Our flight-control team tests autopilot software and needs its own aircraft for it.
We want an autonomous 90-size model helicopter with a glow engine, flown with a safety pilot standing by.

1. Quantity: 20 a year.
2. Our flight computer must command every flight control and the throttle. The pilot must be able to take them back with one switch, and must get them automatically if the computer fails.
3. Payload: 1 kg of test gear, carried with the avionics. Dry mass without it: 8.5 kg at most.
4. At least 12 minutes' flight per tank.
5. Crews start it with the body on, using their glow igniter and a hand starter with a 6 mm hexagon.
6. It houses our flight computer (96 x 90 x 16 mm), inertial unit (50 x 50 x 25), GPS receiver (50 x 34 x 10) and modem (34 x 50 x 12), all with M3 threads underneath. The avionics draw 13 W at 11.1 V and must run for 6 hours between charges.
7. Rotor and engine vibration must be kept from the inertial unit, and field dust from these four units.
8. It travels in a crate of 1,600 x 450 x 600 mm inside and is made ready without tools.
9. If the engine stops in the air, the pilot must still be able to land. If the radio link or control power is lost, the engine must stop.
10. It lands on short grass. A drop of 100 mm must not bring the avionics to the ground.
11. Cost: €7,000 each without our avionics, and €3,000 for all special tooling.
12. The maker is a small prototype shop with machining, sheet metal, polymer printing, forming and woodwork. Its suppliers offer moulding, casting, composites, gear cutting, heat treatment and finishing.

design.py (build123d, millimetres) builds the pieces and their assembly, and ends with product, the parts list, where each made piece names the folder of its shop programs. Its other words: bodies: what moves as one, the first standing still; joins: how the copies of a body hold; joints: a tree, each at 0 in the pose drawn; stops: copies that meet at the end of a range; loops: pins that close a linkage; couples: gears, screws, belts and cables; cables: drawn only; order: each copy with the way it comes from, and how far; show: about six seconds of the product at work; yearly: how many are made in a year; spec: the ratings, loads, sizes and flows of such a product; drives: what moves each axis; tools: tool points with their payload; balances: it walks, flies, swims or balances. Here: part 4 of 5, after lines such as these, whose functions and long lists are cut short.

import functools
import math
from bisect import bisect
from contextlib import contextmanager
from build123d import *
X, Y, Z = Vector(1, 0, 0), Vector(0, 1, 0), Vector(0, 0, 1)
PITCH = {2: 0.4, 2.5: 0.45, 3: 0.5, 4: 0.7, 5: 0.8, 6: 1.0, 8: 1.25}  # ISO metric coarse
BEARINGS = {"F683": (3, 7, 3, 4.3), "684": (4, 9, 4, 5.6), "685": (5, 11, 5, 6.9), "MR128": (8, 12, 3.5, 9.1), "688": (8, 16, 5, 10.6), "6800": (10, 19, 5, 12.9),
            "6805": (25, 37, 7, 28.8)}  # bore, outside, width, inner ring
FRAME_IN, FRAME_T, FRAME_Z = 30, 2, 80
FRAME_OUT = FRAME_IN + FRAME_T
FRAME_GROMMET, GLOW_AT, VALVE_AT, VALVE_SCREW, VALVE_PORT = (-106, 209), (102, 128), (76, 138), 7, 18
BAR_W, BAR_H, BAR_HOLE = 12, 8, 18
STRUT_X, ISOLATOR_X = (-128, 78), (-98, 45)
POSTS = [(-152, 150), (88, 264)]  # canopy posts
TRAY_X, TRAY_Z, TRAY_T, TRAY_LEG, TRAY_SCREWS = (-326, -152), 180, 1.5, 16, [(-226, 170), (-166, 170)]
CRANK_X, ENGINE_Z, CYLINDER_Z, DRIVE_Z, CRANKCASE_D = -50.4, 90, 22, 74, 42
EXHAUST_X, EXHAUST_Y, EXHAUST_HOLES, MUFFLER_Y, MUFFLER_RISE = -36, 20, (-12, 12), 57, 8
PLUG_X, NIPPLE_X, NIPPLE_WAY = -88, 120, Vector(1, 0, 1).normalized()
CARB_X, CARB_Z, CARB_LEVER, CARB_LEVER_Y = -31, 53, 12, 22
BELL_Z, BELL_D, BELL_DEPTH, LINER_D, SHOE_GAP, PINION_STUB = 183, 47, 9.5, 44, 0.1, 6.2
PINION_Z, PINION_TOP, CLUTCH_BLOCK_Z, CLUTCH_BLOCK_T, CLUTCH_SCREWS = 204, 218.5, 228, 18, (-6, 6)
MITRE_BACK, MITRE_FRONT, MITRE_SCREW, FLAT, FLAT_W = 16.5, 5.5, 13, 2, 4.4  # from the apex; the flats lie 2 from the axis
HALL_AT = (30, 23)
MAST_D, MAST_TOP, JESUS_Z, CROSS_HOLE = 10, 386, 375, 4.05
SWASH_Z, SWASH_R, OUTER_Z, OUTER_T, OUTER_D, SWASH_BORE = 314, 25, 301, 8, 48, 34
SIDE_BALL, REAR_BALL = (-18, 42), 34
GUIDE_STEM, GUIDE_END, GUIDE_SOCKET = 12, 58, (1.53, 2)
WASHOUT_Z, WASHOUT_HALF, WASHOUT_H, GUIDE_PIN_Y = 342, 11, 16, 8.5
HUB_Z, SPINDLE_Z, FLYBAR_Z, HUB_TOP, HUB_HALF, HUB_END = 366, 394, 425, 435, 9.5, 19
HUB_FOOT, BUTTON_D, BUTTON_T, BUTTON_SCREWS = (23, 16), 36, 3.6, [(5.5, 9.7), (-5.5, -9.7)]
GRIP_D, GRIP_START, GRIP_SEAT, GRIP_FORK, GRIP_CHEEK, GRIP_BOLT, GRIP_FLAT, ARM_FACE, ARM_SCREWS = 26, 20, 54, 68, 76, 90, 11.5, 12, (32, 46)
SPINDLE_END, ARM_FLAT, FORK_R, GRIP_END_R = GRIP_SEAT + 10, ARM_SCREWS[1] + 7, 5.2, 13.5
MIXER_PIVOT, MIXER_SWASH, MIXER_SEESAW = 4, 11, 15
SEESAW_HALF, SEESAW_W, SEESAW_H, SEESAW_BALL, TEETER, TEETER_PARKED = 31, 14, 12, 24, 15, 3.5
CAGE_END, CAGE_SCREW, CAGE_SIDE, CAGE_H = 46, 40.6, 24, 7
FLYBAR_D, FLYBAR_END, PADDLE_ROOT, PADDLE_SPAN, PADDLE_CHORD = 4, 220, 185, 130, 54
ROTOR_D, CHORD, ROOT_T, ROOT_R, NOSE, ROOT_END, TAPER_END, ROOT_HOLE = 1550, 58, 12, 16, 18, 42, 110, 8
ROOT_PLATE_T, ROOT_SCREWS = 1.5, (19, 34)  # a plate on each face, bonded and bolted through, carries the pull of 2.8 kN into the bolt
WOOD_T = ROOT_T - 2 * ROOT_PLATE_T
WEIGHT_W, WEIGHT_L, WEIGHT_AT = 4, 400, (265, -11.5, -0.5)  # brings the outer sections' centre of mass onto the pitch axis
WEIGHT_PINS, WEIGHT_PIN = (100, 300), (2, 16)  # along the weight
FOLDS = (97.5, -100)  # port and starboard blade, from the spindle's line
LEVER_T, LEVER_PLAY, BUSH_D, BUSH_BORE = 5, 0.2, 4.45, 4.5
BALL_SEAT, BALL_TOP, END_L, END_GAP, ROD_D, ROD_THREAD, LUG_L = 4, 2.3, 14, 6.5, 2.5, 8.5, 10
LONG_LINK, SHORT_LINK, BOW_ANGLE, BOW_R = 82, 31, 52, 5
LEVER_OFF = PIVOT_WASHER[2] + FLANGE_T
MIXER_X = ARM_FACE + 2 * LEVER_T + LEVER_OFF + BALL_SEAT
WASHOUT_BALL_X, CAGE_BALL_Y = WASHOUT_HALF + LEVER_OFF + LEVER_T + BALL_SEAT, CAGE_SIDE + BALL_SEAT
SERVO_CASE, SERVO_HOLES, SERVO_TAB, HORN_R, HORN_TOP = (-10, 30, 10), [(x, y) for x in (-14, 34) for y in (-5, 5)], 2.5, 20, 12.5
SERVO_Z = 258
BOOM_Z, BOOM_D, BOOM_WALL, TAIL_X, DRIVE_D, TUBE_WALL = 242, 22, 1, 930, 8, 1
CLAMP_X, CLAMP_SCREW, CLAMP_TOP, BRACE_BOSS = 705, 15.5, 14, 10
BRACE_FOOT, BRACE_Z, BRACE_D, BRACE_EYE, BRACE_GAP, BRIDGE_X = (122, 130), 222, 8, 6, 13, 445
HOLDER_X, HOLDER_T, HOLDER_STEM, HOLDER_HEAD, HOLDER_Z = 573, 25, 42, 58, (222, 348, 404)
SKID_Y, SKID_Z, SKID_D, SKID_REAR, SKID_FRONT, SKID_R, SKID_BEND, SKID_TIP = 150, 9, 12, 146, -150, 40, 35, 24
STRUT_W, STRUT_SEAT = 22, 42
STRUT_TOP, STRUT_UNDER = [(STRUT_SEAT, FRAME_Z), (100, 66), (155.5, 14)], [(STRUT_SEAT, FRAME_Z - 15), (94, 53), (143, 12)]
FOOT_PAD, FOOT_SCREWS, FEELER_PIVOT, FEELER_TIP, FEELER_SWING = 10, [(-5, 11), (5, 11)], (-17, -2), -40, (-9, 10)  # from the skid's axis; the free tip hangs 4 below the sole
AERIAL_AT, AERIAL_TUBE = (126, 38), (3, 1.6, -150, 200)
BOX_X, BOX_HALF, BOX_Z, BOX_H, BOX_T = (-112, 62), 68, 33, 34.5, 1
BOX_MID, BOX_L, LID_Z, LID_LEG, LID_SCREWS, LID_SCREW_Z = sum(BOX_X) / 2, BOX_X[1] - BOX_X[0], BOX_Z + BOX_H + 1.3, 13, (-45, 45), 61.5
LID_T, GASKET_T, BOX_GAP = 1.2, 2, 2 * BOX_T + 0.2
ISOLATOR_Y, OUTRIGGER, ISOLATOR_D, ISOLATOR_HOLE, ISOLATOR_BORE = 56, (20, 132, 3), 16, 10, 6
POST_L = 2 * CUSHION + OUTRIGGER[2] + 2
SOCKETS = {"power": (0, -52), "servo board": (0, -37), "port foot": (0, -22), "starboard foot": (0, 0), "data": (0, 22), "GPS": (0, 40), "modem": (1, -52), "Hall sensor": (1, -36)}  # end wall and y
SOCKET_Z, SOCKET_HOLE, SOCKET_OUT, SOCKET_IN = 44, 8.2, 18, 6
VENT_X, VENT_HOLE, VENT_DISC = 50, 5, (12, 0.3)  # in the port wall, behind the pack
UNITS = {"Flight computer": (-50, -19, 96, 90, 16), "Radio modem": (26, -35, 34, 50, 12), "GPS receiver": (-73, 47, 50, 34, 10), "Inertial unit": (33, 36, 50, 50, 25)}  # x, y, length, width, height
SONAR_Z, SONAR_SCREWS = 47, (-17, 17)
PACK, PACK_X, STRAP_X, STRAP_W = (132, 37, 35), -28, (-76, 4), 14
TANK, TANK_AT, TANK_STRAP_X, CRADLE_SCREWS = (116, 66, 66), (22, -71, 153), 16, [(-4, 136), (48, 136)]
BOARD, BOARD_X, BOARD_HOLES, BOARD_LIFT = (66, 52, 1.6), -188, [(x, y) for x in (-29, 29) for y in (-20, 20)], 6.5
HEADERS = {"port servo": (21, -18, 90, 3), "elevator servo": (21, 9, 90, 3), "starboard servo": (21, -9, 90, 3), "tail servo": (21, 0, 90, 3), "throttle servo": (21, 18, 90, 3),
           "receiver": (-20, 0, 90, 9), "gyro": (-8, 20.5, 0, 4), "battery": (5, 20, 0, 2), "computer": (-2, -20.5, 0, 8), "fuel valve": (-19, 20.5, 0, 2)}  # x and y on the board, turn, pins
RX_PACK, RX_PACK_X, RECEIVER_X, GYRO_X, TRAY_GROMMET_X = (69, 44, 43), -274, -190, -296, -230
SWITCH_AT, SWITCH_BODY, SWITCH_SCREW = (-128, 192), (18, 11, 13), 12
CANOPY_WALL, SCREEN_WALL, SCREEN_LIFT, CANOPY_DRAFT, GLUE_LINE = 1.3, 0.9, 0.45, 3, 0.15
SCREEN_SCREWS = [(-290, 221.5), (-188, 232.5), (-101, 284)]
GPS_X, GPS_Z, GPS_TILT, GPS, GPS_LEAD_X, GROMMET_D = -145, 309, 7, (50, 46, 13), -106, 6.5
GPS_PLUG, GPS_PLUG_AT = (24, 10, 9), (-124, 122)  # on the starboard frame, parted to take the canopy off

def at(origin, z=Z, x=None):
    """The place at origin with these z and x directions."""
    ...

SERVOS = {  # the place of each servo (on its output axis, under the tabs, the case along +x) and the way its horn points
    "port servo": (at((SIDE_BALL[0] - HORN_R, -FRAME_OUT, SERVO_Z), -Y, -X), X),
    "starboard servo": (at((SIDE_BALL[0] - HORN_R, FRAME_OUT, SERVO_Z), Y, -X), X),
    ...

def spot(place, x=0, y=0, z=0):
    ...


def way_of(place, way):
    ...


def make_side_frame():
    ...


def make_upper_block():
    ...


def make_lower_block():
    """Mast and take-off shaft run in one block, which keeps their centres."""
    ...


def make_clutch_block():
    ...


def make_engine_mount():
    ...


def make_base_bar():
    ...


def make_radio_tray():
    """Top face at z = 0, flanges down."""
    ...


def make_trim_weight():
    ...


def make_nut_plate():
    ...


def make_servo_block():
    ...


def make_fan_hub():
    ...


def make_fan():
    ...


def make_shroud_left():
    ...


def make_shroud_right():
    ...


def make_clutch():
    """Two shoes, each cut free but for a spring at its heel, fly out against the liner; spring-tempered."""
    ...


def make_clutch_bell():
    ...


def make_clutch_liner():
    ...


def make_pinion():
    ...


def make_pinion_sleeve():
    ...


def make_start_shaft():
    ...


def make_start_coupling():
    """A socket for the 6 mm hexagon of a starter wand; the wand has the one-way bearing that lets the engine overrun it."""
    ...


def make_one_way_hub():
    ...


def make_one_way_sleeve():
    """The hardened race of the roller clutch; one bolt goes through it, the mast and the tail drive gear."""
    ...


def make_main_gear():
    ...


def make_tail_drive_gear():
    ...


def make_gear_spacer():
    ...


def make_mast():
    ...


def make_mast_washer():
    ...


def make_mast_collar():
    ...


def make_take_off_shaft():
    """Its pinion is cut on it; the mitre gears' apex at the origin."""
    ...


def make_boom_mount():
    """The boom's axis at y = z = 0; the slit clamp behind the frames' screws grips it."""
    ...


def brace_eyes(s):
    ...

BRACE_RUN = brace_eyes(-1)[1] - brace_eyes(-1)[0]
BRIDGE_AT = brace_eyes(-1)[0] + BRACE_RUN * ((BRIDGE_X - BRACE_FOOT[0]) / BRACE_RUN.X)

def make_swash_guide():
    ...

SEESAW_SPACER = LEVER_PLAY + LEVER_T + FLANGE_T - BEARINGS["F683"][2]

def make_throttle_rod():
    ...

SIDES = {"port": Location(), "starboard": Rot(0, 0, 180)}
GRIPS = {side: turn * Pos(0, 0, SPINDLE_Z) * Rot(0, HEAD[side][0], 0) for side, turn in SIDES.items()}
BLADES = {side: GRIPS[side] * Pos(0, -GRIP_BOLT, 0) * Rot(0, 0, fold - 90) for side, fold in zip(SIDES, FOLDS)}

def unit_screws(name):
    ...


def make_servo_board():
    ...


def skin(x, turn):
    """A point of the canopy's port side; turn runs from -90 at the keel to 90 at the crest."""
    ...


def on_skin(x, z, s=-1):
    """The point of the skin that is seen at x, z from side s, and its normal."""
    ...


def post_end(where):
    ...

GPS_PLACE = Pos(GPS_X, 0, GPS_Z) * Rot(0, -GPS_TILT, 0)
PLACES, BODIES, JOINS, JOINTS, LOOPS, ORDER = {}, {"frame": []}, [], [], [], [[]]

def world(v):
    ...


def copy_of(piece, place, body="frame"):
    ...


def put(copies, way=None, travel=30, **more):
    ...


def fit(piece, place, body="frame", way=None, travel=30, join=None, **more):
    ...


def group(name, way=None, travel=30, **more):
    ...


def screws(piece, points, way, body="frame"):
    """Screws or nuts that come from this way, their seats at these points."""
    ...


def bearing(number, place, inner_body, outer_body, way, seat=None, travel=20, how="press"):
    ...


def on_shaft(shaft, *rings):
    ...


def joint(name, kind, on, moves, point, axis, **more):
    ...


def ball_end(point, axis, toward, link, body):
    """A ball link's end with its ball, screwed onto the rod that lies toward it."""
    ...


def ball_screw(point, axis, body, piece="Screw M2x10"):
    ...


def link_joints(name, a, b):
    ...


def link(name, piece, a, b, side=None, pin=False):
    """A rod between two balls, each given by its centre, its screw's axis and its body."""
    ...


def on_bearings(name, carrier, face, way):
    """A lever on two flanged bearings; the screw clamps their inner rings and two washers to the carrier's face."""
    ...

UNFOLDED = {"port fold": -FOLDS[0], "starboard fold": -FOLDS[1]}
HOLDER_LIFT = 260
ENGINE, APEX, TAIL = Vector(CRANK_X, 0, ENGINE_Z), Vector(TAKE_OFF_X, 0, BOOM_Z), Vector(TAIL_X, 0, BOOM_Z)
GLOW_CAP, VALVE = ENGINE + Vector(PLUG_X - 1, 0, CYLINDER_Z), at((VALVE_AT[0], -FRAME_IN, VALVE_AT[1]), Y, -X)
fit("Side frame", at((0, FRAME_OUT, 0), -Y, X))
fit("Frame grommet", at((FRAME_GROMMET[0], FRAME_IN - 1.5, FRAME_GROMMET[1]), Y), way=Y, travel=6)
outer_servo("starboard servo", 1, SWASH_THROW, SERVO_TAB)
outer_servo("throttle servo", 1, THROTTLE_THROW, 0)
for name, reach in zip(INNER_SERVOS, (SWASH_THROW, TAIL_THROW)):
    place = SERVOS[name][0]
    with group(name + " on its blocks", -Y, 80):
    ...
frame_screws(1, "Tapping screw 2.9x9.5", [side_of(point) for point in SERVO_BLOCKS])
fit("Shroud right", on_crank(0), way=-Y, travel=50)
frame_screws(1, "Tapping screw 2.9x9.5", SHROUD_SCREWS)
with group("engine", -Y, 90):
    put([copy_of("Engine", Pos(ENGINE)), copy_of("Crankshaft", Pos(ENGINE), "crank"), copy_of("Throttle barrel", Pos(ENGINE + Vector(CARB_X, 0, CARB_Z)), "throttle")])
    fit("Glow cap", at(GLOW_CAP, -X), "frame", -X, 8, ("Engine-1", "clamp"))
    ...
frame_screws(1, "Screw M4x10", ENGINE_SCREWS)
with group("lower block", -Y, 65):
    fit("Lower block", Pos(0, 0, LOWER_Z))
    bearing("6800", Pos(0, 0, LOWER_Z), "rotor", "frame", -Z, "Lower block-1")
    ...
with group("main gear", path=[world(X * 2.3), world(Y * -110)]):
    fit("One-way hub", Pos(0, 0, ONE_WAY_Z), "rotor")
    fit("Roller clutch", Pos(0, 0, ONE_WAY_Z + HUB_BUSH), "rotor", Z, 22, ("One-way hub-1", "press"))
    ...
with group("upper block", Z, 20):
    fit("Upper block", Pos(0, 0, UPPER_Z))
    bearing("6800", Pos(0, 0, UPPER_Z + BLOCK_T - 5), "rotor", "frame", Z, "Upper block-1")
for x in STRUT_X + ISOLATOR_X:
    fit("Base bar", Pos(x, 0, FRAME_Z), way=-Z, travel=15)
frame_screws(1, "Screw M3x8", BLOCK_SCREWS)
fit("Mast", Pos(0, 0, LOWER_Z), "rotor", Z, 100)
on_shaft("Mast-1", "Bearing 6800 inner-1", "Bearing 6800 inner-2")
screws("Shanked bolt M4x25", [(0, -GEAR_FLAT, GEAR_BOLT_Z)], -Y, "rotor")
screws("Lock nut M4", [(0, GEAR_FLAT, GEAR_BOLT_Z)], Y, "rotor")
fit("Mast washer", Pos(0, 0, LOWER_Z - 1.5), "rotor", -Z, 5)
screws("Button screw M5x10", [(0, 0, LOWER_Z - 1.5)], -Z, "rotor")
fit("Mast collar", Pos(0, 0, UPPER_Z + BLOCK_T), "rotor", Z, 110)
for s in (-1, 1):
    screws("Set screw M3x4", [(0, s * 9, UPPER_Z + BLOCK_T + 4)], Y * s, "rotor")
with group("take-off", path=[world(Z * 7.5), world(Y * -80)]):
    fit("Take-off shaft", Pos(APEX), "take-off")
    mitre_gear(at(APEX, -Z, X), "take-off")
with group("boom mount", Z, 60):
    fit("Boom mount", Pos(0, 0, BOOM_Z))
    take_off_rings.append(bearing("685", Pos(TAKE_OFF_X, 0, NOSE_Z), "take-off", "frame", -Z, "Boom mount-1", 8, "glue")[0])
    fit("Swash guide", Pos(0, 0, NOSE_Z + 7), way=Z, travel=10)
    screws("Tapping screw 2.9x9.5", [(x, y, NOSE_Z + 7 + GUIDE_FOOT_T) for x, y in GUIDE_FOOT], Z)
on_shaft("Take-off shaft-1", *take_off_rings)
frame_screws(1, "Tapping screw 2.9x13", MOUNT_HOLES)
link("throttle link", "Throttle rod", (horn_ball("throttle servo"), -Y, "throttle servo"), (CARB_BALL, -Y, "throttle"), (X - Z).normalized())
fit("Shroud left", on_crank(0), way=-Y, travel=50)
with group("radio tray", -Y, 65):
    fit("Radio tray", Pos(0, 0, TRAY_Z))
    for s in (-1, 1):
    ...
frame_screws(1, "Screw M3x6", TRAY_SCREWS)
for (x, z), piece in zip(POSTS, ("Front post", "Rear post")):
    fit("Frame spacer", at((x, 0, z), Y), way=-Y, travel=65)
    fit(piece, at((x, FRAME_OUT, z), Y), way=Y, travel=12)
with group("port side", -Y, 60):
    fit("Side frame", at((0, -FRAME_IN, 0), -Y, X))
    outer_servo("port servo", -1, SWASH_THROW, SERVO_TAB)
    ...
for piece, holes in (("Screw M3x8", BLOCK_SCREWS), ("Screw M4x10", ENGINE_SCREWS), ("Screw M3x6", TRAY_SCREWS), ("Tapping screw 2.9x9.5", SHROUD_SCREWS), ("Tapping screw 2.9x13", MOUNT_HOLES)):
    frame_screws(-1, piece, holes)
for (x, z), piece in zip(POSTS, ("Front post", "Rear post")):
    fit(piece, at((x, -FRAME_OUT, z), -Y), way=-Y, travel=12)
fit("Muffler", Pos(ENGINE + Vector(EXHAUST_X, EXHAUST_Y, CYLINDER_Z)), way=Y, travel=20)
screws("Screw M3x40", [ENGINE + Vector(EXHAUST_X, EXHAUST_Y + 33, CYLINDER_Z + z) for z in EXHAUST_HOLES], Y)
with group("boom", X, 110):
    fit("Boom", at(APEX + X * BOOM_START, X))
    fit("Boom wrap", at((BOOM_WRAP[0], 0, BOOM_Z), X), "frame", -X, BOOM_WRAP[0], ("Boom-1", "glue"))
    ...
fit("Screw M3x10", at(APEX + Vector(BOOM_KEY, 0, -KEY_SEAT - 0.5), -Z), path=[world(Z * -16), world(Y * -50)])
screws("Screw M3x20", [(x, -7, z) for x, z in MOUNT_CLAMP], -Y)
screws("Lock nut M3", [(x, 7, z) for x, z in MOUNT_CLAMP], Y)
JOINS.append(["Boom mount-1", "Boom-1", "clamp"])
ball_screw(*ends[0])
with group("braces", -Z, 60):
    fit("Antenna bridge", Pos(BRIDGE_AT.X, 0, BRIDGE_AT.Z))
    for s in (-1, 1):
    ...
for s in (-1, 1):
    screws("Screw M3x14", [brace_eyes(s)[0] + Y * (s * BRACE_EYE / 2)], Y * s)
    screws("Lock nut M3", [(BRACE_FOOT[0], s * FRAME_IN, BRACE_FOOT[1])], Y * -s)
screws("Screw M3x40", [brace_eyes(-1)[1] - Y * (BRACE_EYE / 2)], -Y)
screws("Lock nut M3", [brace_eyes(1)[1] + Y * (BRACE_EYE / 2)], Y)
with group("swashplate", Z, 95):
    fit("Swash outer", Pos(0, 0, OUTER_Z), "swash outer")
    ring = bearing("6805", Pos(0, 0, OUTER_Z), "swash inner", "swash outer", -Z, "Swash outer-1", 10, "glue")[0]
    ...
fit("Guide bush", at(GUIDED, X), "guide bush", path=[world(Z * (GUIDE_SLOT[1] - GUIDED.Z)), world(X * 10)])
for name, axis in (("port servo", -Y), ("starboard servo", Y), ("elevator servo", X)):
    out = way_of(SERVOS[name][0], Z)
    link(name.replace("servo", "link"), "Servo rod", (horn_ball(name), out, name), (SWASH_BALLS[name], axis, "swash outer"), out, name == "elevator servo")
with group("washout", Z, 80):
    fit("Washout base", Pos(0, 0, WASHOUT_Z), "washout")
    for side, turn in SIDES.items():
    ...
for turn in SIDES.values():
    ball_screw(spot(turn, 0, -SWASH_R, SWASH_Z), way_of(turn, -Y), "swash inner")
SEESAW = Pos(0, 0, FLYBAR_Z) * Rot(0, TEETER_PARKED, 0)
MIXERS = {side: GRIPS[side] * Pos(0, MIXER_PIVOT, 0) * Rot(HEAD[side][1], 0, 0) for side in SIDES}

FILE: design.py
with group("head", Z, 55):
    fit("Rotor hub", Pos(0, 0, SPINDLE_Z), "rotor")
    for s in (-1, 1):
        fit("Washout pin", Pos(0, s * GUIDE_PIN_Y, HUB_Z + 6 - 32), "rotor", -Z, 10, ("Rotor hub-1", "glue"))
    fit("Spindle", at((0, 0, SPINDLE_Z), Y), "rotor", Y, 90)
    for side, turn in SIDES.items():
        place, out, lead, body = GRIPS[side], way_of(turn, -Y), way_of(GRIPS[side], -X), side + " grip"
        along = lambda y: at(spot(place, y=-y), out, lead)
        for y in (HUB_END - 4.9, HUB_END - 1.9):
            fit("Damper", along(y), "rotor", out, 55)
        fit("Damper shim", along(HUB_END - 0.4), "rotor", out, 50)
        joint(body, "hinge", "rotor", body, spot(along(40)), out)
        with group(body, out, 85):
            grip = fit("Blade grip", along(0), body)
            for y, s, travel in ((GRIP_START, -1, 8), (GRIP_SEAT, 1, 50)):
                on_shaft("Spindle-1", bearing("688", along(y), "rotor", body, out * s, grip, travel)[0])
            fit("Pitch arm", at(spot(place, -ARM_FACE), lead, out), body, lead, 10)
            screws("Screw M3x10", [spot(place, -ARM_FACE - LEVER_T, -y) for y in ARM_SCREWS], lead, body)
            with on_bearings(side + " mixer", body, spot(MIXERS[side], -ARM_FACE - LEVER_T), lead):
                fit("Mixing lever", MIXERS[side] * at((-ARM_FACE - LEVER_T - LEVER_OFF, 0, 0), -X, Y), side + " mixer")
        put([copy_of("Thrust race", along(GRIP_SEAT + 5), body), copy_of("Thrust washer", along(GRIP_SEAT + 5), "rotor")], out, 45)
        fit("Washer M5", along(SPINDLE_END), "rotor", out, 40)
        screws("Button screw M5x10", [spot(along(SPINDLE_END + 1))], out, "rotor")
    with group("seesaw", Z, 20):
        fit("Seesaw", SEESAW, "seesaw")
        flybar_rings = [bearing("684", SEESAW * turn * at((SEESAW_HALF - 4, 0, 0), X), "flybar", "seesaw", way_of(SEESAW * turn, X), "Seesaw-1", 8)[0] for turn in SIDES.values()]
    for side, turn in SIDES.items():
        out, face = way_of(turn, -Y), spot(SEESAW * turn, y=-SEESAW_W / 2)
        outside = face + out * (SEESAW_SPACER + BEARINGS["F683"][2])
        fit("Seesaw spacer", at(face, out), "seesaw", out, 8)
        bearing("F683", at(outside, -out), "seesaw", "rotor", out, "Rotor hub-1", 8)
        screws("Screw M3x10", [outside], out, "seesaw")
        link(side + " short link", "Short rod", (spot(MIXERS[side], -MIXER_X, -MIXER_SEESAW), way_of(GRIPS[side], -X), side + " mixer"),
             (spot(SEESAW * turn, -SEESAW_BALL, -SEESAW_W / 2 - BALL_SEAT), way_of(turn, -Y), "seesaw"))
    fit("Flybar cage", SEESAW, "flybar", way_of(SEESAW, Z), 20)
    fit("Flybar", SEESAW * at((-FLYBAR_END, 0, 0), X), "flybar", way_of(SEESAW, X), FLYBAR_END + CAGE_END + 5)
    on_shaft("Flybar-1", *flybar_rings)
    for side, turn in SIDES.items():
        screws("Set screw M3x5", [spot(SEESAW * turn, CAGE_SCREW, 7)], way_of(turn, Y), "flybar")
        with group(side + " paddle", way_of(SEESAW * turn, X), 45):
            paddle = fit("Paddle", SEESAW * turn * Pos(PADDLE_ROOT, 0, 0), "flybar", join=("Flybar-1", "glue"))  # screwed on, set level and bonded
            fit("Insert M4", SEESAW * turn * at((PADDLE_ROOT - 2, 0, 0), -X), "flybar", way_of(SEESAW * turn, -X), 10, (paddle, "press"))
    fit("Head button", Pos(0, 0, HUB_TOP), "rotor", Z, 10)
    screws("Countersunk screw M2.5x8", [(x, y, HUB_TOP + BUTTON_T) for x, y in BUTTON_SCREWS], Z, "rotor")
screws("Shanked bolt M4x25", [(-HUB_HALF, 0, JESUS_Z)], -X, "rotor")
screws("Lock nut M4", [(HUB_HALF, 0, JESUS_Z)], X, "rotor")
for side, turn in SIDES.items():
    link(side + " long link", "Long rod", (spot(turn, -SWASH_R, 0, SWASH_Z), way_of(turn, -X), "swash inner"),
         (spot(MIXERS[side], -MIXER_X, MIXER_SWASH), way_of(GRIPS[side], -X), side + " mixer"))
    name = side + " flybar link"
    ends = (spot(turn, -WASHOUT_BALL_X, CAGE_BALL_Y, WASHOUT_Z), way_of(turn, -X), side + " washout arm"), (spot(turn, 0, CAGE_BALL_Y, FLYBAR_Z), way_of(turn, Y), "flybar")
    with group(name, ends[0][1] + ends[1][1] * 0.2, 12):
        fit("Flybar rod", turn * Pos(-WASHOUT_BALL_X, CAGE_BALL_Y, WASHOUT_Z + END_GAP), name)
        for (point, axis, body), way in zip(ends, (Z, way_of(turn, Z.rotate(Axis.Y, BOW_ANGLE + 180)))):
            ball_end(point, axis, way, name, body)
    for end in ends:
        ball_screw(*end)
    link_joints(name, *ends)

# Landing gear, avionics and tank
FEELERS = {}


def socket_of(name, out=0):
    """The point this far outside the box's wall, on the axis of one of its plugs."""
    end, y = SOCKETS[name]
    return Vector(BOX_X[end] + (-out, out)[end], y, SOCKET_Z)


with group("landing gear", -Z, 20):
    for x in STRUT_X:
        strut = fit("Strut", Pos(x, 0, 0), way=None if x < 0 else Z, travel=90)
        for s in (-1, 1):
            fit("Insert M3", at((x, s * (SKID_Y - 11), SKID_Z), Y * -s), "frame", Y * -s, 8, (strut, "press"))
    for s in (-1, 1):
        skid = at((SKID_REAR, s * SKID_Y, SKID_Z), -X, Z)
        with group(f"skid {s + 2}", -X, SKID_REAR - STRUT_X[0] + 20):
            name = fit("Skid", skid)
            fit("Skid stop", at((STRUT_X[0] - STRUT_W / 2 - 2, s * SKID_Y, SKID_Z), -X), "frame", X, 300, (name, "press"))
        fit("Skid stop", at((STRUT_X[1] + STRUT_W / 2 + 2, s * SKID_Y, SKID_Z), X), "frame", X, 60, (name, "press"))
        tip = skid * Pos(SKID_R, 0, SKID_REAR - SKID_FRONT) * Rot(0, SKID_BEND, 0) * Pos(-SKID_R, 0, SKID_TIP)
        for place in (tip, skid * Rot(180, 0, 0)):
            fit("Skid cap", place, "frame", way_of(place, Z), 12, (name, "glue"))
        screws("Set screw M3x5", [(x, s * (SKID_Y - SKID_D / 2 - 5), SKID_Z) for x in STRUT_X], Y * -s)
        foot, body = Pos(STRUT_X[0], s * SKID_Y, SKID_Z) * Rot(0, 0, 90 + 90 * s), ("port", "starboard")[s > 0] + " feeler"
        FEELERS[body] = [copy_of("Touchdown lever", foot * Pos(0, *FEELER_PIVOT), body), copy_of("Touchdown switch", foot)]
        put(FEELERS[body], Y * s, 10)
        screws("Tapping screw 2.9x9.5", [spot(foot, x, -FOOT_PAD - 3, z) for x, z in FOOT_SCREWS], Y * s)
        joint(body, "hinge", "frame", body, spot(foot, 0, *FEELER_PIVOT), way_of(foot, X), range=list(FEELER_SWING), holds_by="load", lifted=True)
    fit("Aerial tube", at((AERIAL_TUBE[2], *AERIAL_AT), X), "frame", X, AERIAL_TUBE[3] - AERIAL_TUBE[2], ("Strut-1", "glue"))

screws("Screw M3x20", [(x, s * BAR_HOLE, STRUT_UNDER[0][1]) for x in STRUT_X for s in (-1, 1)], -Z)
for x in ISOLATOR_X:
    with group(f"outrigger at {x}", -Z, 25):
        fit("Outrigger", Pos(x, 0, FRAME_Z - OUTRIGGER[2]))
        for way in (Z, -Z):
            put([copy_of("Isolator", at((x, s * ISOLATOR_Y, FRAME_Z - OUTRIGGER[2] / 2), way)) for s in (-1, 1)], way, 5)
        put([copy_of("Isolator post", Pos(x, s * ISOLATOR_Y, LID_Z + LID_T)) for s in (-1, 1)], Z, 20)
    screws("Button screw M3x10", [(x, s * BAR_HOLE, FRAME_Z - OUTRIGGER[2]) for s in (-1, 1)], -Z)
with group("lid", -Z, 20):
    fit("Box lid", Pos(BOX_MID, 0, LID_Z + LID_T))
    fit("Lid gasket", Pos(BOX_MID, 0, LID_Z - GASKET_T), "frame", -Z, 15, ("Box lid-1", "glue"))
ISOLATORS = [(x, s * ISOLATOR_Y) for x in ISOLATOR_X for s in (-1, 1)]
screws("Button screw M3x25", [(x, y, LID_Z) for x, y in ISOLATORS], -Z)
put([copy_of("Lock nut M3", Pos(x, y, LID_Z + LID_T + POST_L)) for x, y in ISOLATORS], Z, 5.5)
with group("box", -Z, 20):
    fit("Avionics box", Pos(BOX_MID, 0, BOX_Z))
    for x, s in zip(BOX_X, (1, -1)):
        for y in LID_SCREWS:
            fit("Clinch nut M3", at((x + s * BOX_T, y, LID_SCREW_Z), X * s), "frame", X * s, 5, ("Avionics box-1", "press"))
        for t in (-1, 1):  # silicone fills the square that the bent sheets leave open
            fit("Corner seal", Pos(x + s * BOX_GAP / 2, t * (BOX_HALF - BOX_GAP / 2), BOX_Z), join=("Avionics box-1", "glue"), in_place="poured")
    fit("Vent disc", at((VENT_X, BOX_T - BOX_HALF, SOCKET_Z), Y), "frame", Y, 5, ("Avionics box-1", "glue"))
    for name in SOCKETS:
        out = socket_of(name, 1) - socket_of(name)
        fit("Antenna socket" if name in ("GPS", "modem") else "Box socket", at(socket_of(name), out), way=out, travel=10)
        screws("Socket nut", [socket_of(name, -BOX_T)], -out)
    fit("Sonar", Pos(BOX_X[1], 0, SONAR_Z), way=X, travel=10)
    screws("Button screw M3x6", [(BOX_X[1] - BOX_T, y, SONAR_Z) for y in SONAR_SCREWS], -X)
    for name, (x, y, *_) in UNITS.items():
        fit(name, Pos(x, y, BOX_Z + BOX_T), way=Z, travel=45)
        screws("Button screw M3x6", [(x + u, y + v, BOX_Z) for u, v in unit_screws(name)], -Z)
for x, s in zip(BOX_X, (-1, 1)):
    screws("Button screw M3x6", [(x + s * LID_T, y, LID_SCREW_Z) for y in LID_SCREWS], X * s)
packs = [fit("Avionics pack", Pos(PACK_X, s * (BOX_HALF + PACK[1] / 2), BOX_Z), path=[world(Y * s * 12), world(Z * 10), world(Y * s * 60)]) for s in (-1, 1)]
for x in STRAP_X:
    strap = fit("Pack strap", Pos(x, 0, 0), join=("Avionics box-1", "glue"), in_place="tied")
    JOINS += [[strap, pack, "tie"] for pack in packs]
fit("Fuel tank", Pos(TANK_AT), way=-Y, travel=60)
fit("Tank strap", Pos(TANK_STRAP_X, *TANK_AT[1:]), join=("Fuel tank-1", "tie"), in_place="tied")
JOINS.append(["Tank strap-1", "Tank cradle-1", "tie"])
CHARGE_PLUG, POWER_PLUG = Vector(STRUT_X[0], 48, FRAME_Z), Vector(STRUT_X[0], -48, FRAME_Z)
fit("Power plug", at(POWER_PLUG, Z, Y), "frame", Z, 10, ("Strut-1", "glue"))
fit("Power plug", at(CHARGE_PLUG, Z, Y), "frame", Z, 10, ("Strut-1", "glue"))  # the charger plugs in from outside
fit("Antenna plug", at((GPS_PLUG_AT[0], FRAME_OUT, GPS_PLUG_AT[1]), Y, Z), "frame", Y, 10, ("Side frame-1", "glue"))

# Canopy, blades and their holder
with group("canopy", -X, 460):
    fit("Canopy left", Location())
    fit("Canopy right", Location(), "frame", Y, 10, ("Canopy left-1", "glue"))
    for s in (-1, 1):
        put([copy_of("Canopy grommet", at((x, s * post_end((x, z)), z), Y * s)) for x, z in POSTS], Y * -s, 10)
    fit("Windscreen", Location(), way=Vector(-0.4, 0, 1), travel=40)
    for s in (-1, 1):
        for where in SCREEN_SCREWS:
            point, normal = on_skin(*where, s)
            screws("Button screw M2.5x6", [point + normal * (SCREEN_LIFT + SCREEN_WALL + 0.06)], normal)
            fit("Nut M2.5", at(point - normal * (CANOPY_WALL + 0.1), -normal), path=[world(normal * -8), world(Y * (8 * normal.Y - point.Y)), world(X * (140 - point.X))])
    fit("Canopy grommet", Pos(skin(GPS_LEAD_X, 90) - Z * 3.4), way=Z, travel=10)
    fit("Antenna pad", Location(), "frame", Z, 15, ("Windscreen-1", "glue"))
    fit("GPS antenna", GPS_PLACE, "frame", Z, 10, ("Antenna pad-1", "glue"))
for s in (-1, 1):
    screws("Button screw M3x16", [(x, s * (post_end((x, z)) + 8), z) for x, z in POSTS], Y * s)
fit("Blade holder", at((HOLDER_X, 0, BOOM_Z), X, Y), "blade holder", Z, 60)
joint("blade holder", "slide", "frame", "blade holder", (HOLDER_X, 0, BOOM_Z), Z, range=[0, HOLDER_LIFT], loose=True, after=UNFOLDED)
for (side, place), fold in zip(BLADES.items(), FOLDS):
    up, body = way_of(place, Z), side + " blade"
    with group(body, way_of(GRIPS[side], -Y), 110):
        blade = fit("Main blade", place, body)
        fit("Blade weight", place * at(WEIGHT_AT, X, Y), body, -up, 8, (blade, "glue"))
        for x in WEIGHT_PINS:
            fit("Weight pin", place * at((WEIGHT_AT[0] + x, 1 - NOSE, WEIGHT_AT[2]), Y), body, way_of(place, -Y), 20, (blade, "glue"))
        fit("Blade filler", place, body, join=(blade, "glue"), in_place="poured")
        plates = [fit("Root plate", place * Pos(0, 0, z), body, up * s, 5, (blade, "glue")) for z, s in ((WOOD_T / 2, 1), (-ROOT_T / 2, -1))]
        fit("Root bush", place * Pos(0, 0, 0.1 - ROOT_T / 2), body, up, 14, (blade, "glue"))
        screws("Button screw M3x16", [spot(place, x, 0, ROOT_T / 2) for x in ROOT_SCREWS], up, body)
        screws("Lock nut M3", [spot(place, x, 0, -ROOT_T / 2) for x in ROOT_SCREWS], -up, body)
    screws("Shanked bolt M5x30", [spot(place, z=GRIP_FLAT)], up, side + " grip")
    screws("Lock nut M5", [spot(place, z=-GRIP_FLAT)], -up, side + " grip")
    joint(side + " fold", "hinge", side + " grip", body, spot(place), up, range=sorted([0, -2 * fold]), holds_by=[plates[0], blade.replace("Main blade", "Blade grip")])


# ---------------------------------------------------------------- what each piece is

ALLOY, SHEET, STEEL, STAINLESS, BRASS, ACETAL, NYLON = "aluminium 6061-T6", "aluminium 5052-H32", "alloy steel 42CrMo4", "stainless steel 304", "brass C360", "acetal (POM)", "PA12"
BLACK_ANODISED, BRIGHT, DARK_PAINT, BLACKENED, GROUND, STAINLESS_LOOK, BRASS_LOOK = "black anodised", "aluminium", "dark grey paint", "blackened steel", "steel", "stainless steel", "brass"
SHAFTING = "hardened shaft steel"
WHITE, BLACK, ORANGE = "white plastic", "black plastic", "#d08a50 plastic"
MADE = [
    (ALLOY, BLACK_ANODISED, ["Side frame", "Boom", "Blade grip", "Pitch arm", "Mixing lever", "Flybar cage", "Washout base", "Washout arm", "Link lug", "Swash outer", "Pitch yoke",
     "Pitch ring", "Tail grip", "Outrigger"]),
    (ALLOY, BRIGHT, ["Upper block", "Lower block", "Clutch block", "Engine mount", "Base bar", "Frame spacer", "Front post", "Rear post", "Fan hub", "Clutch bell", "One-way hub",
     "Gear spacer", "Mast collar", "Bearing housing", "Drive tube", "Brace", "Swash inner", "Rotor hub", "Head button", "Seesaw", "Clamp ring", "Isolator post"]),
    ("aluminium 7075-T6", BRIGHT, ["Root plate"]),
    (SHEET, BRIGHT, ["Radio tray", "Skid"]),
    (SHEET, DARK_PAINT, ["Avionics box", "Box lid"]),
    (STEEL, BLACKENED, ["Clutch", "Pinion", "Take-off shaft", "Coupler shaft", "Start coupling", "Tail hub", "Guide pin"]),
    (SHAFTING, GROUND, ["Mast", "Spindle", "Tail shaft", "Start shaft"]),
    ("stainless spring steel 301", STAINLESS_LOOK, ["Flybar"]),
    (STAINLESS, STAINLESS_LOOK, ["Servo rod", "Throttle rod", "Tail pushrod", "Long rod", "Short rod", "Flybar rod", "Mast washer"]),
    (BRASS, BRASS_LOOK, ["Pivot bush", "Guide bush", "Tail spacer", "Pitch sleeve", "Damper shim", "Pinion sleeve", "Root bush", "Trim weight", "Blade weight",
     "Swash sleeve", "Seesaw spacer", "Crank bush", "Tail root bush"]),
    ("phosphor bronze", "bronze", ["Hub bush"]),
    ("bearing steel 100Cr6", GROUND, ["One-way sleeve"]),
    ("PA6-GF30", WHITE, ["Main gear"]),  # its teeth carry the engine's whole torque
    (ACETAL, WHITE, ["Tail drive gear"]),  # its teeth carry only the tail rotor's 0.3 N m
    ("PP", WHITE, ["Vertical fin", "Stabiliser"]),
    (ACETAL, BLACK, ["Bellcrank"]),
    (NYLON, BLACK, ["Nut plate", "Servo block", "Fan", "Shroud left", "Shroud right", "Boom mount", "Tail case left", "Tail case right", "Fin clamp top", "Fin clamp bottom",
     "Brace end", "Swash guide", "Tank cradle", "Antenna pad"]),
    (NYLON, WHITE, ["Strut", "Skid cap", "Paddle", "Tail blade", "Rod guide"]),
    (NYLON, ORANGE, ["Antenna bridge"]),
    ("PETG", WHITE, ["Canopy left", "Canopy right"]),
    ("PETG", "#16222e plastic", ["Windscreen"]),
    ("phenolic laminate", "brown plastic", ["Clutch liner"]),
    ("mahogany", "white paint", ["Main blade"]),
    ("foam", "#d8d060 plastic", ["Blade holder"]),
    ("foam", BLACK, ["Lid gasket"]),
    ("FR4", "green plastic", ["Servo board"]),
]


def thread(male, d, start, way, length, pitch=None):
    return {"male": male, "d": d, "pitch": pitch or PITCH[d], "from": list(start), "to": list(Vector(start) + way * length)}


def unit(name, grams, finish, material=None, *threads, **more):
    return {"bought": name, "grams": grams, "finish": finish, **({"material": material} if material else {}), **({"threads": list(threads)} if threads else {}), **more}


def shanked_bolt(d, length, plain, grams):
    """Its plain shank goes through both shear planes."""
    return unit(f"socket cap screw M{d}x{length}, class 12.9, plain for {plain}", grams, BLACKENED, STEEL, thread(True, d, (0, 0, -plain), -Z, length - plain))


def unit_threads(name):
    return [thread(False, 3, (x, y, 0), Z, 6) for x, y in unit_screws(name)]


SCREWED = {  # where two made pieces screw together
    "Guide pin": [thread(True, 2, (0, 0, -GUIDE_STEM), Z, GUIDE_STEM - 5)],
    "Swash outer": [thread(False, 2, (REAR_BALL - BALL_SEAT, 0, OUTER_T / 2), -X, 7)],
    "Pinion": [thread(True, 8, (0, 0, -PINION_STUB), Z, PINION_STUB - 1.2, 0.75)],
    "Clutch bell": [thread(False, 8, (0, 0, PINION_Z - BELL_Z), -Z, PINION_Z - BELL_Z - BELL_DEPTH - 5, 0.75)],
    "Frame spacer": [thread(False, 4, (0, 0, s * FRAME_IN), Z * -s, 9) for s in (-1, 1)],
    **{name: [thread(True, 4, (0, 0, -9), Z, 7.5)] for name in ("Front post", "Rear post")},
}
ENGINE_NAME = "two-stroke glow motor 15 cm3, 2 kW at 14400 rpm, with carburettor"
FEELER_NAME = "sealed lever microswitch 5 V, sprung, switching 2 mm from its free position"
SERVO_NAME, LINK_NAME, STRAP_NAME = "digital servo 6 V, 0.9 N m, 0.15 s per 60 degrees, 2 A stalled, with aluminium horn", "ball link M2.5 with 5 mm ball", "hook-and-loop strap 14 wide"
FASTENERS = {"Screw": "ISO4762", "Button screw": "ISO7380", "Countersunk screw": "ISO10642", "Tapping screw": "TAPPING", "Set screw": "ISO4026", "Stud": "ROD", "Nut": "ISO4032",
             "Thin nut": "ISO4035", "Lock nut": "ISO10511", "Washer": "ISO7089"}
BOUGHT = {
    "Engine": unit(ENGINE_NAME, 520, BRIGHT, "aluminium A380", *(thread(False, 3, (EXHAUST_X, EXHAUST_Y, CYLINDER_Z + z), -Y, 9) for z in EXHAUST_HOLES)),
    "Crankshaft": unit(ENGINE_NAME, 50, GROUND, STEEL, thread(True, 8, (0, 0, DRIVE_Z), Z, 16)),
    "Throttle barrel": unit(ENGINE_NAME, 15, GROUND, STEEL, thread(False, 2, (0, CARB_LEVER_Y, CARB_LEVER), Y, 2.5)),
    "Muffler": unit("muffler for a 15 cm3 glow engine, with gasket and pressure nipple", 190, BRIGHT, ALLOY),
    "Fuel tank": unit("fuel tank 450 ml with bung and weighted pickup", 75, "#8fa0ad plastic", "HDPE"),
    "Servo": unit(SERVO_NAME, 55, BLACK),
    "Servo horn": unit(SERVO_NAME, 4, BRIGHT, ALLOY, thread(False, 2, (HORN_R, 0, HORN_TOP), -Z, 2.5)),
    "Link end": unit(LINK_NAME, 0.4, BLACK, "PA6", thread(False, ROD_D, (END_L, 0, 0), -X, END_L - 5.8)),
    "Link ball": unit(LINK_NAME, 0.5, STAINLESS_LOOK, STAINLESS),
    "Slider ball": unit("linkage ball 5 mm", 0.5, STAINLESS_LOOK, STAINLESS),
    "Mitre gear": unit("mitre gear, module 1, 16 teeth, bore 5, hardened", 8, BLACKENED, "steel C45", thread(False, 3, (2.5, 0, MITRE_SCREW), X, 3.5)),
    "Roller clutch": unit("drawn cup roller clutch HF1416, 17 N m", 12, GROUND, "bearing steel 100Cr6"),
    "Swash ball": unit("spherical plain bearing GE12, PTFE-lined", 9, GROUND, "bearing steel 100Cr6"),
    "Swash race": unit("spherical plain bearing GE12, PTFE-lined", 8, GROUND, "bearing steel 100Cr6"),
    "Circlip": unit("circlip DIN 471 25 x 1.2", 1.9, BLACKENED, "spring steel", flexible=True),
    "Pivot washer": unit("spacer washer 3 x 4.8 x 0.6", 0.05, STAINLESS_LOOK, STAINLESS),
    "Shanked bolt M3x20": shanked_bolt(3, 20, 14, 1.4),
    "Shanked bolt M4x25": shanked_bolt(4, 25, 17, 3.2),
    "Shanked bolt M5x30": shanked_bolt(5, 30, 22, 6),
    "Blade filler": unit("epoxy resin", 1.7, "white plastic", "epoxy resin"),
    "Corner seal": unit("silicone sealant", 0.2, "black rubber", "silicone"),
    "Vent disc": unit("self-adhesive vent disc 12 mm with dust-proof PTFE membrane", 0.05, WHITE),
    "Thrust race": unit("thrust ball bearing F8-16M", 2.4, GROUND, "bearing steel 100Cr6"),
    "Thrust washer": unit("thrust ball bearing F8-16M", 1.5, GROUND, "bearing steel 100Cr6"),
    "Tail thrust race": unit("thrust ball bearing F5-10M", 0.8, GROUND, "bearing steel 100Cr6"),
    "Tail thrust washer": unit("thrust ball bearing F5-10M", 0.5, GROUND, "bearing steel 100Cr6"),
    "Bearing sleeve": unit("rubber bearing sleeve 16 x 20 x 7", 1, "black rubber", "rubber NBR"),
    "Skid stop": unit("rubber skid stop for 12 mm tube", 1.5, "#d08a50 rubber", "rubber NBR"),
    "Boom wrap": unit("adhesive-lined rubber sleeve for 22 mm tube, 60 long", 7, "black rubber", "rubber NBR"),
    "Aerial tube": unit("aerial guide tube 3 x 1.6", 2, "clear", "PVC"),
    "Frame grommet": unit("cable grommet 9 x 12 for 2 mm sheet", 0.6, "black rubber", "rubber NBR"),
    "Tray grommet": unit("cable grommet 9 x 12 for 1.5 mm sheet", 0.6, "black rubber", "rubber NBR"),
    "Canopy grommet": unit("canopy grommet 3 x 6.5", 0.5, "white rubber", "silicone"),
    "Isolator": unit("silicone gel bush 16 x 7 with spigot, 3 N/mm, 40 N in compression", 1.4, "black rubber", "silicone"),
    "Battery strap": unit(STRAP_NAME, 3, BLACK, "fabric", flexible=True),
    "Pack strap": unit(STRAP_NAME + ", 520 long", 7, ORANGE, "fabric", flexible=True),
    "Tank strap": unit(STRAP_NAME + ", 300 long", 4, ORANGE, "fabric", flexible=True),
    "Hall sensor": unit("Hall speed sensor 5 V", 4, BLACK),
    "Receiver": unit("PCM receiver, 9 channels, 6 V, with failsafe", 40, BLACK),
    "Yaw gyro": unit("heading-hold yaw gyro 6 V", 27, BLACK),
    "Servo battery": unit("NiMH pack 6 V 4500 mAh, five sub-C cells, with 15 A fuse", 330, "blue plastic"),
    "Avionics pack": unit("lithium pack 11.1 V 4800 mAh with protection and thermistor", 380, "#2c3640 plastic"),
    "Flight computer": unit("PC/104 flight computer 11.1 V 8 W, with regulator and pressure altimeter", 300, "dark grey paint", None, *unit_threads("Flight computer"),
                            *(thread(False, 3, (x, y, UNITS["Flight computer"][4]), -Z, 6) for x, y in unit_screws("Flight computer"))),
    "Radio modem": unit("radio modem 433 MHz, 5 V 1 W", 60, BRIGHT, None, *unit_threads("Radio modem")),
    "GPS receiver": unit("GPS receiver 5 V 0.5 W", 40, BRIGHT, None, *unit_threads("GPS receiver")),
    "Inertial unit": unit("inertial unit with three gyros, accelerometers and compass, 5 V 0.7 W", 110, "orange paint", None, *unit_threads("Inertial unit")),
    "Sonar": unit("ultrasonic altimeter 5 V, 0.03 to 6 m", 20, BLACK, None, *(thread(False, 3, (0, y, 0), X, 7) for y in SONAR_SCREWS)),
    "GPS antenna": unit("active GPS patch antenna", 60, BLACK),
    "Rod antenna": unit("rod antenna 433 MHz, M6 stud", 22, BLACK, None, thread(True, 6, (0, 0, 0), Z, 12)),
    "Switch": unit("slide switch 6 V 20 A", 9, BLACK, None, *(thread(False, 2, (s * SWITCH_SCREW, 0, 0), -Z, 3) for s in (-1, 1))),
    "Touchdown switch": unit(FEELER_NAME, 5, BLACK),
    "Touchdown lever": unit(FEELER_NAME, 1, BLACK),
    "Glow cap": unit("locking clip for a glow plug, both poles", 4, BLACK),
    "Glow socket": unit("remote glow socket 1.5 V 5 A, M6 stud", 5, BRASS_LOOK, BRASS, thread(True, 6, (0, 0, 0), -Z, 8)),
    "Fuel valve": unit("solenoid fuel valve 6 V 1 W, normally closed, for methanol", 28, BLACK, None, *(thread(False, 3, (s * VALVE_SCREW, 0, 0), Z, 6) for s in (-1, 1))),
    "Box socket": unit("sealed keyed panel connector M8, 30 V 2 A, with plug", 6, BLACK, None, thread(True, 8, (0, 0, 0), -Z, SOCKET_IN, 0.5)),
    "Antenna socket": unit("sealed coaxial panel connector 50 ohm, with plug", 6, BRASS_LOOK, BRASS, thread(True, 8, (0, 0, 0), -Z, SOCKET_IN, 0.5)),
    "Socket nut": unit("panel nut M8 x 0.5", 0.7, BRASS_LOOK, BRASS, thread(False, 8, (0, 0, 0), Z, 2.5, 0.5)),
    "Antenna plug": unit("MCX plug and socket in a self-adhesive clip", 5, BLACK),
    "Power plug": unit("two-pole battery connector 12 V DC, 30 A", 6, "red plastic"),
    **{name: {"bought": size} for name, size in {"Magnet": "MAGNET 4x2", "Drive pin": "ISO2338 3x12", "Washout pin": "ISO2338 2x32", "Weight pin": "ISO2338 2x16", "Damper": "ORING 8x3",
                                                 "Clinch nut M3": "CLINCH M3", "Standoff M3": "STANDOFF M3x8", "Insert M3": "INSERT M3x4", "Insert M4": "INSERT M4x8"}.items()},
    **{name: {"bought": "BEARING " + name.split()[1]} for name in PLACES if name.endswith((" inner", " outer")) and name.startswith("Bearing")},
    **{f"Bearing {number} {ring}": unit(name, grams, GROUND, "bearing steel 100Cr6")
       for number, name, masses in (("F683", "flanged ball bearing F683ZZ 3 x 7 x 3", (0.16, 0.4)), ("MR128", "ball bearing MR128ZZ 8 x 12 x 3.5", (0.38, 0.8))) for ring, grams in zip(("inner", "outer"), masses)},
    **{name: {"bought": f"{FASTENERS[kind]} {size}"} for name in PLACES for kind, _, size in [name.rpartition(" ")] if kind in FASTENERS and size[-1].isdigit()},
}


def cable(d, finish, *corners):
    """A cable or hose along these corners, each rounded to a little over three diameters."""
    corners = [Vector(c) for c in corners]
    ways = [(b - a).normalized() for a, b in zip(corners, corners[1:])]
    points = [(corners[0], ways[0])]
    for corner, before, after in zip(corners[1:], ways, ways[1:]):
        reach = 3.3 * d * math.tan(math.radians(before.get_angle(after)) / 2)
        points += [(corner - before * reach, before), (corner + after * reach, after)]
    return {"d": d, "finish": finish, "through": [["frame", world(point), world(way)] for point, way in points + [(corners[-1], ways[-1])]]}


def into(header, z):
    """The last two corners of a lead that comes down from this height into its plug on the servo board."""
    x, y = HEADERS[header][:2]
    return (BOARD_X + x, y, z), (BOARD_X + x, y, TRAY_Z + BOARD_LIFT + BOARD[2])


def plugged(name):
    """The last two corners of a lead that ends in one of the box's plugs."""
    return socket_of(name, SOCKET_OUT + 15), socket_of(name, SOCKET_OUT)


def inside_lead(name, unit_name):
    """From a socket to the nearest end of a unit in the box."""
    (x, _, length, _, high), start = UNITS[unit_name], socket_of(name, -SOCKET_IN)
    return cable(2.5, WIRE, start, (x + math.copysign(length / 2, start.X - x), start.Y, BOX_Z + BOX_T + high / 2))


def lead_of(name, end):
    """Where a servo's lead leaves the foot of its case, at the shaft's end (0) or the other (1)."""
    return spot(SERVOS[name][0], SERVO_CASE[end], 0, -23)


def top_of(name):
    return BOX_Z + BOX_T + UNITS[name][4]


WIRE, RED_WIRE, ORANGE_WIRE, SERVO_WIRE, HOSE = "black rubber", "red rubber", "#d8a030 rubber", "#b5651d rubber", "#9db7c4 rubber"
PACK_FRONT, TANK_PIPES, ROD_TOP = PACK_X - PACK[0] / 2, Vector(TANK_AT) + X * (TANK[0] / 2 + 13), Vector(BRIDGE_AT.X, 0, BRIDGE_AT.Z + 10)
GPS_LEAD = Vector(GPS_PLUG_AT[0], FRAME_OUT + GPS_PLUG[2] / 2, GPS_PLUG_AT[1])
on_brace = lambda x: brace_eyes(-1)[0] + BRACE_RUN * ((x - BRACE_FOOT[0]) / BRACE_RUN.X) + Y * 5.4
from_foot = lambda s: [(x, s * (SKID_Y + FOOT_PAD + 6), SKID_Z + 3) for x in (STRUT_X[0] + 8, STRUT_X[0] + 17)]
through_frame = lambda up: [(FRAME_GROMMET[0], y, FRAME_GROMMET[1] + up) for y in (44, 19)]
NIPPLE = ENGINE + Vector(EXHAUST_X + NIPPLE_X, MUFFLER_Y, CYLINDER_Z + MUFFLER_RISE + 19)

# Supply rails
#   6 V, 11 A peak: servo battery with its 15 A fuse -> 20 A switch -> XT30 plug -> servo board, where each branch has a resettable fuse:
#     five servos (2 A each when stalled, fuses of 2.6 A); receiver, yaw gyro and fuel valve (fuses of 0.5 A).
#   5 V, 50 mA: the servo board's regulator -> its two multiplexers and its watchdog controller.
#   11.1 V, 1.2 A: two avionics packs in parallel -> red plug, which switches them off -> flight computer. The starboard red plug charges both.
#   5 V, 0.6 A: the flight computer's regulator -> inertial unit, GPS receiver and antenna, modem, sonar, Hall sensor and touchdown switches.
#   1.5 V, 5 A, to start only: a hand igniter on the socket in the port frame -> two-core lead -> glow plug.
# Each servo has its driver and potentiometer inside, and one three-core lead. The servo board hands all five to the receiver or to the computer.
# Stop: the pilot's switch takes the servos back; on loss of signal the receiver shuts the throttle, which stops the engine.
# The fuel valve is open only while the 6 V rail is live, so the slide switch or a dead battery stops the engine too.
# A transistor on the servo board feeds the valve only while the receiver's stop channel says run; the pilot's stop switch and the failsafe both end that.
CABLES = [
    cable(2.5, SERVO_WIRE, lead_of("port servo", 1), (-105, -9, SERVO_Z), (-135, -18, 222), *into("port servo", 222)),
    cable(2.5, SERVO_WIRE, lead_of("starboard servo", 1), (-105, 9, SERVO_Z), (-135, -9, 226), *into("starboard servo", 226)),
    cable(2.5, SERVO_WIRE, lead_of("elevator servo", 0), (-7, 39.5, SERVO_Z), (-7, 39, 236), (-128, 39, 236), (-150, 9, 230), *into("elevator servo", 230)),
    cable(2.5, SERVO_WIRE, lead_of("tail servo", 1), (70, 39.5, 190), (56, 39, 197), (-70, 39, 197), *through_frame(2), (-140, 0, 216), *into("tail servo", 216)),
    cable(2.5, SERVO_WIRE, lead_of("throttle servo", 0), (0, 57.5, 175), (-18, 42, 192), (-72, 42, 192), *through_frame(-2), *into("throttle servo", 210)),
    cable(3.2, SERVO_WIRE, (RECEIVER_X - 23, -2, 169), (TRAY_GROMMET_X, -2, 169), (TRAY_GROMMET_X, -2, 216), *into("receiver", 216)),
    cable(2.5, SERVO_WIRE, (GYRO_X + 13.5, 2.5, 168), (TRAY_GROMMET_X, 2.5, 168), (TRAY_GROMMET_X, 2.5, 196), (-222, 10, 213), *into("gyro", 213)),
    cable(3, RED_WIRE, (RX_PACK_X + RX_PACK[0] / 2, -15, 198), (-230, -15, 198), (-214, -26, 210), (-164, -26, 210), (-150, -25, SWITCH_AT[1]), (SWITCH_AT[0] - SWITCH_BODY[0] / 2, -25, SWITCH_AT[1])),
    cable(3, RED_WIRE, (SWITCH_AT[0], SWITCH_BODY[2] - FRAME_IN, SWITCH_AT[1]), (SWITCH_AT[0], 4, SWITCH_AT[1]), (-150, 26, 198), (-164, 26, 220), *into("battery", 220)),
    cable(2, ORANGE_WIRE, spot(VALVE, 0, VALVE_PORT + 6, 8), (VALVE_AT[0], -22, 213), (70, -41, 213), (54, -41, 197), (-100, -39, 197), (-146, -37, 214), (-200, -8, 234), *into("fuel valve", 234)),
    cable(1.2, "grey rubber", (RECEIVER_X + 15, 8, TRAY_Z - TRAY_T - 15), (RECEIVER_X + 15, 8, 125), (-140, 52, 104), (-143, 100, 72), (AERIAL_TUBE[2] - 12, *AERIAL_AT), (AERIAL_TUBE[3] + 8, *AERIAL_AT),
          (CLAMP_X + 53, 124, BOOM_Z + CLAMP_TOP)),  # the receiver's aerial, clear of metal
    cable(3, RED_WIRE, GLOW_CAP + Vector(-5, -5.5, 0), GLOW_CAP + Vector(-5, -26, 0), (-140, -26, 91), (84, -26, 91), (GLOW_AT[0], -10, 104), (GLOW_AT[0], -10, GLOW_AT[1]), (GLOW_AT[0], 8 - FRAME_OUT, GLOW_AT[1])),
    cable(4, WIRE, *into("computer", 226)[::-1], (-150, -46, 226), (-112, -46, 170), (-116, -42, 122), (-145, -37, 96), *plugged("servo board")),
    cable(3, RED_WIRE, (PACK_FRONT, -88, 58), (-108, -88, 58), (-110, -86, 84), (POWER_PLUG.X, -78, FRAME_Z + 4), POWER_PLUG + Vector(0, -12, 4)),
    cable(3, RED_WIRE, POWER_PLUG + Vector(-7, -4, 4), POWER_PLUG + Vector(-17, -4, 4), *plugged("power")),
    cable(3, RED_WIRE, (PACK_FRONT, 88, 52), (-111, 88, 52), (-111, 88, 75), (-111, -30, 75), (-111, POWER_PLUG.Y, FRAME_Z + 4), POWER_PLUG + Vector(7, 0, 4)),
    cable(3, WIRE, (PACK_FRONT, 97, 52), (-111, 97, 52), (-111, 97, FRAME_Z + 4), (-111, CHARGE_PLUG.Y - 4, FRAME_Z + 4), CHARGE_PLUG + Vector(7, -4, 4)),  # charging lead
    cable(2, WIRE, *from_foot(-1), (-113, -142, 32), (-113, -112, 38), (-152, -70, 36), (-152, -36, 36), *plugged("port foot")),
    cable(2, WIRE, *from_foot(1), (-113, 142, 30), (-113, 112, 32), (-152, 70, 34), (-152, 36, 36), *plugged("starboard foot")),  # under the aerial tube
    cable(2.5, WIRE, spot(GPS_PLACE, GPS[0] / 2, 0, 9), (GPS_LEAD_X, 0, 322.5), (GPS_LEAD_X, 0, 288), (-122, 46, 250), (-124, 46, 170), GPS_LEAD + Z * 28, GPS_LEAD + Z * (GPS_PLUG[0] / 2)),
    cable(2.5, WIRE, GPS_LEAD - Z * (GPS_PLUG[0] / 2), GPS_LEAD - Z * 24, (-145, 40, 88), *plugged("GPS")),
    cable(2.5, WIRE, ROD_TOP, ROD_TOP + Z * 12, ROD_TOP + Vector(-34, -8, 10), on_brace(370), on_brace(175), (140, -24, 112), (104, -60, 108), (134, -60, 94), (148, -60, 72), (128, -58, 52), *plugged("modem")),
    cable(2, WIRE, (HALL_AT[0], HALL_AT[1] - 4, 200), (HALL_AT[0], 0, 200), (HALL_AT[0], 0, 104), (44, -40, 104), (95, -38, 98), *plugged("Hall sensor")),
    *(inside_lead(name, "Flight computer") for name in ("power", "servo board", "port foot", "starboard foot", "data")),
    inside_lead("GPS", "GPS receiver"),
    inside_lead("modem", "Radio modem"),
    cable(2, WIRE, socket_of("Hall sensor", -SOCKET_IN), socket_of("Hall sensor", -13), (43, -36, 58), (-14, -36, 58), (-14, -36, top_of("Flight computer"))),
    cable(2.5, WIRE, (BOX_X[1], 0, SONAR_Z), (-2, 0, SONAR_Z - 4)),
    cable(3, WIRE, (8, 18, 42), (-2, 18, 42)),  # inertial unit
    cable(3, WIRE, (9, -48, 40), (-2, -48, 40)),  # modem
    cable(2.5, WIRE, (-48, 48, 39), (-34, 48, 39), (-34, 26, 39)),  # GPS receiver
    cable(5, HOSE, TANK_PIPES - Z * 5, (120, -71, 148), spot(VALVE, -44, VALVE_PORT, 8), spot(VALVE, -20, VALVE_PORT, 8)),  # fuel, tank to valve
    cable(5, HOSE, spot(VALVE, 20, VALVE_PORT, 8), spot(VALVE, 40, VALVE_PORT, 8), (0, -22, ENGINE_Z + CARB_Z), ENGINE + Vector(CARB_X + 9, -22, CARB_Z)),  # valve to carburettor
    cable(5, HOSE, NIPPLE + NIPPLE_WAY * 10, NIPPLE + NIPPLE_WAY * 27, (130, MUFFLER_Y, 158), (130, -71, 162), TANK_PIPES + Z * 5),  # muffler pressure to the tank
]


def placed(piece, name):
    return [place * piece for place in PLACES[name]]


if __name__ == "__main__":
    assembly = Compound(children=[
        *placed(make_side_frame(), "Side frame"),  # Side frame
        *placed(make_nut_plate(), "Nut plate"),  # Nut plate
        *placed(make_servo_block(), "Servo block"),  # Servo block
        *placed(make_shroud_right(), "Shroud right"),  # Shroud right
        *placed(make_engine_mount(), "Engine mount"),  # Engine mount
        *placed(make_fan_hub(), "Fan hub"),  # Fan hub
        *placed(make_fan(), "Fan"),  # Fan
        *placed(make_clutch(), "Clutch"),  # Clutch
        *placed(make_start_shaft(), "Start shaft"),  # Start shaft
        *placed(make_clutch_bell(), "Clutch bell"),  # Clutch bell
        *placed(make_clutch_liner(), "Clutch liner"),  # Clutch liner
        *placed(make_pinion(), "Pinion"),  # Pinion
        *placed(make_pinion_sleeve(), "Pinion sleeve"),  # Pinion sleeve
        *placed(make_clutch_block(), "Clutch block"),  # Clutch block

        *placed(make_start_coupling(), "Start coupling"),  # Start coupling
        *placed(make_lower_block(), "Lower block"),  # Lower block
        *placed(make_gear_spacer(), "Gear spacer"),  # Gear spacer
        *placed(make_one_way_hub(), "One-way hub"),  # One-way hub
        *placed(make_main_gear(), "Main gear"),  # Main gear
        *placed(make_one_way_sleeve(), "One-way sleeve"),  # One-way sleeve
        *placed(make_tail_drive_gear(), "Tail drive gear"),  # Tail drive gear
        *placed(make_upper_block(), "Upper block"),  # Upper block
        *placed(make_base_bar(), "Base bar"),  # Base bar
        *placed(make_mast(), "Mast"),  # Mast
        *placed(make_mast_washer(), "Mast washer"),  # Mast washer
        *placed(make_mast_collar(), "Mast collar"),  # Mast collar
        *placed(make_take_off_shaft(), "Take-off shaft"),  # Take-off shaft
        *placed(make_boom_mount(), "Boom mount"),  # Boom mount
        *placed(make_swash_guide(), "Swash guide"),  # Swash guide
        *placed(make_throttle_rod(), "Throttle rod"),  # Throttle rod
        *placed(make_shroud_left(), "Shroud left"),  # Shroud left
        *placed(make_radio_tray(), "Radio tray"),  # Radio tray
        *placed(make_servo_board(), "Servo board"),  # Servo board
        *placed(make_trim_weight(), "Trim weight"),  # Trim weight
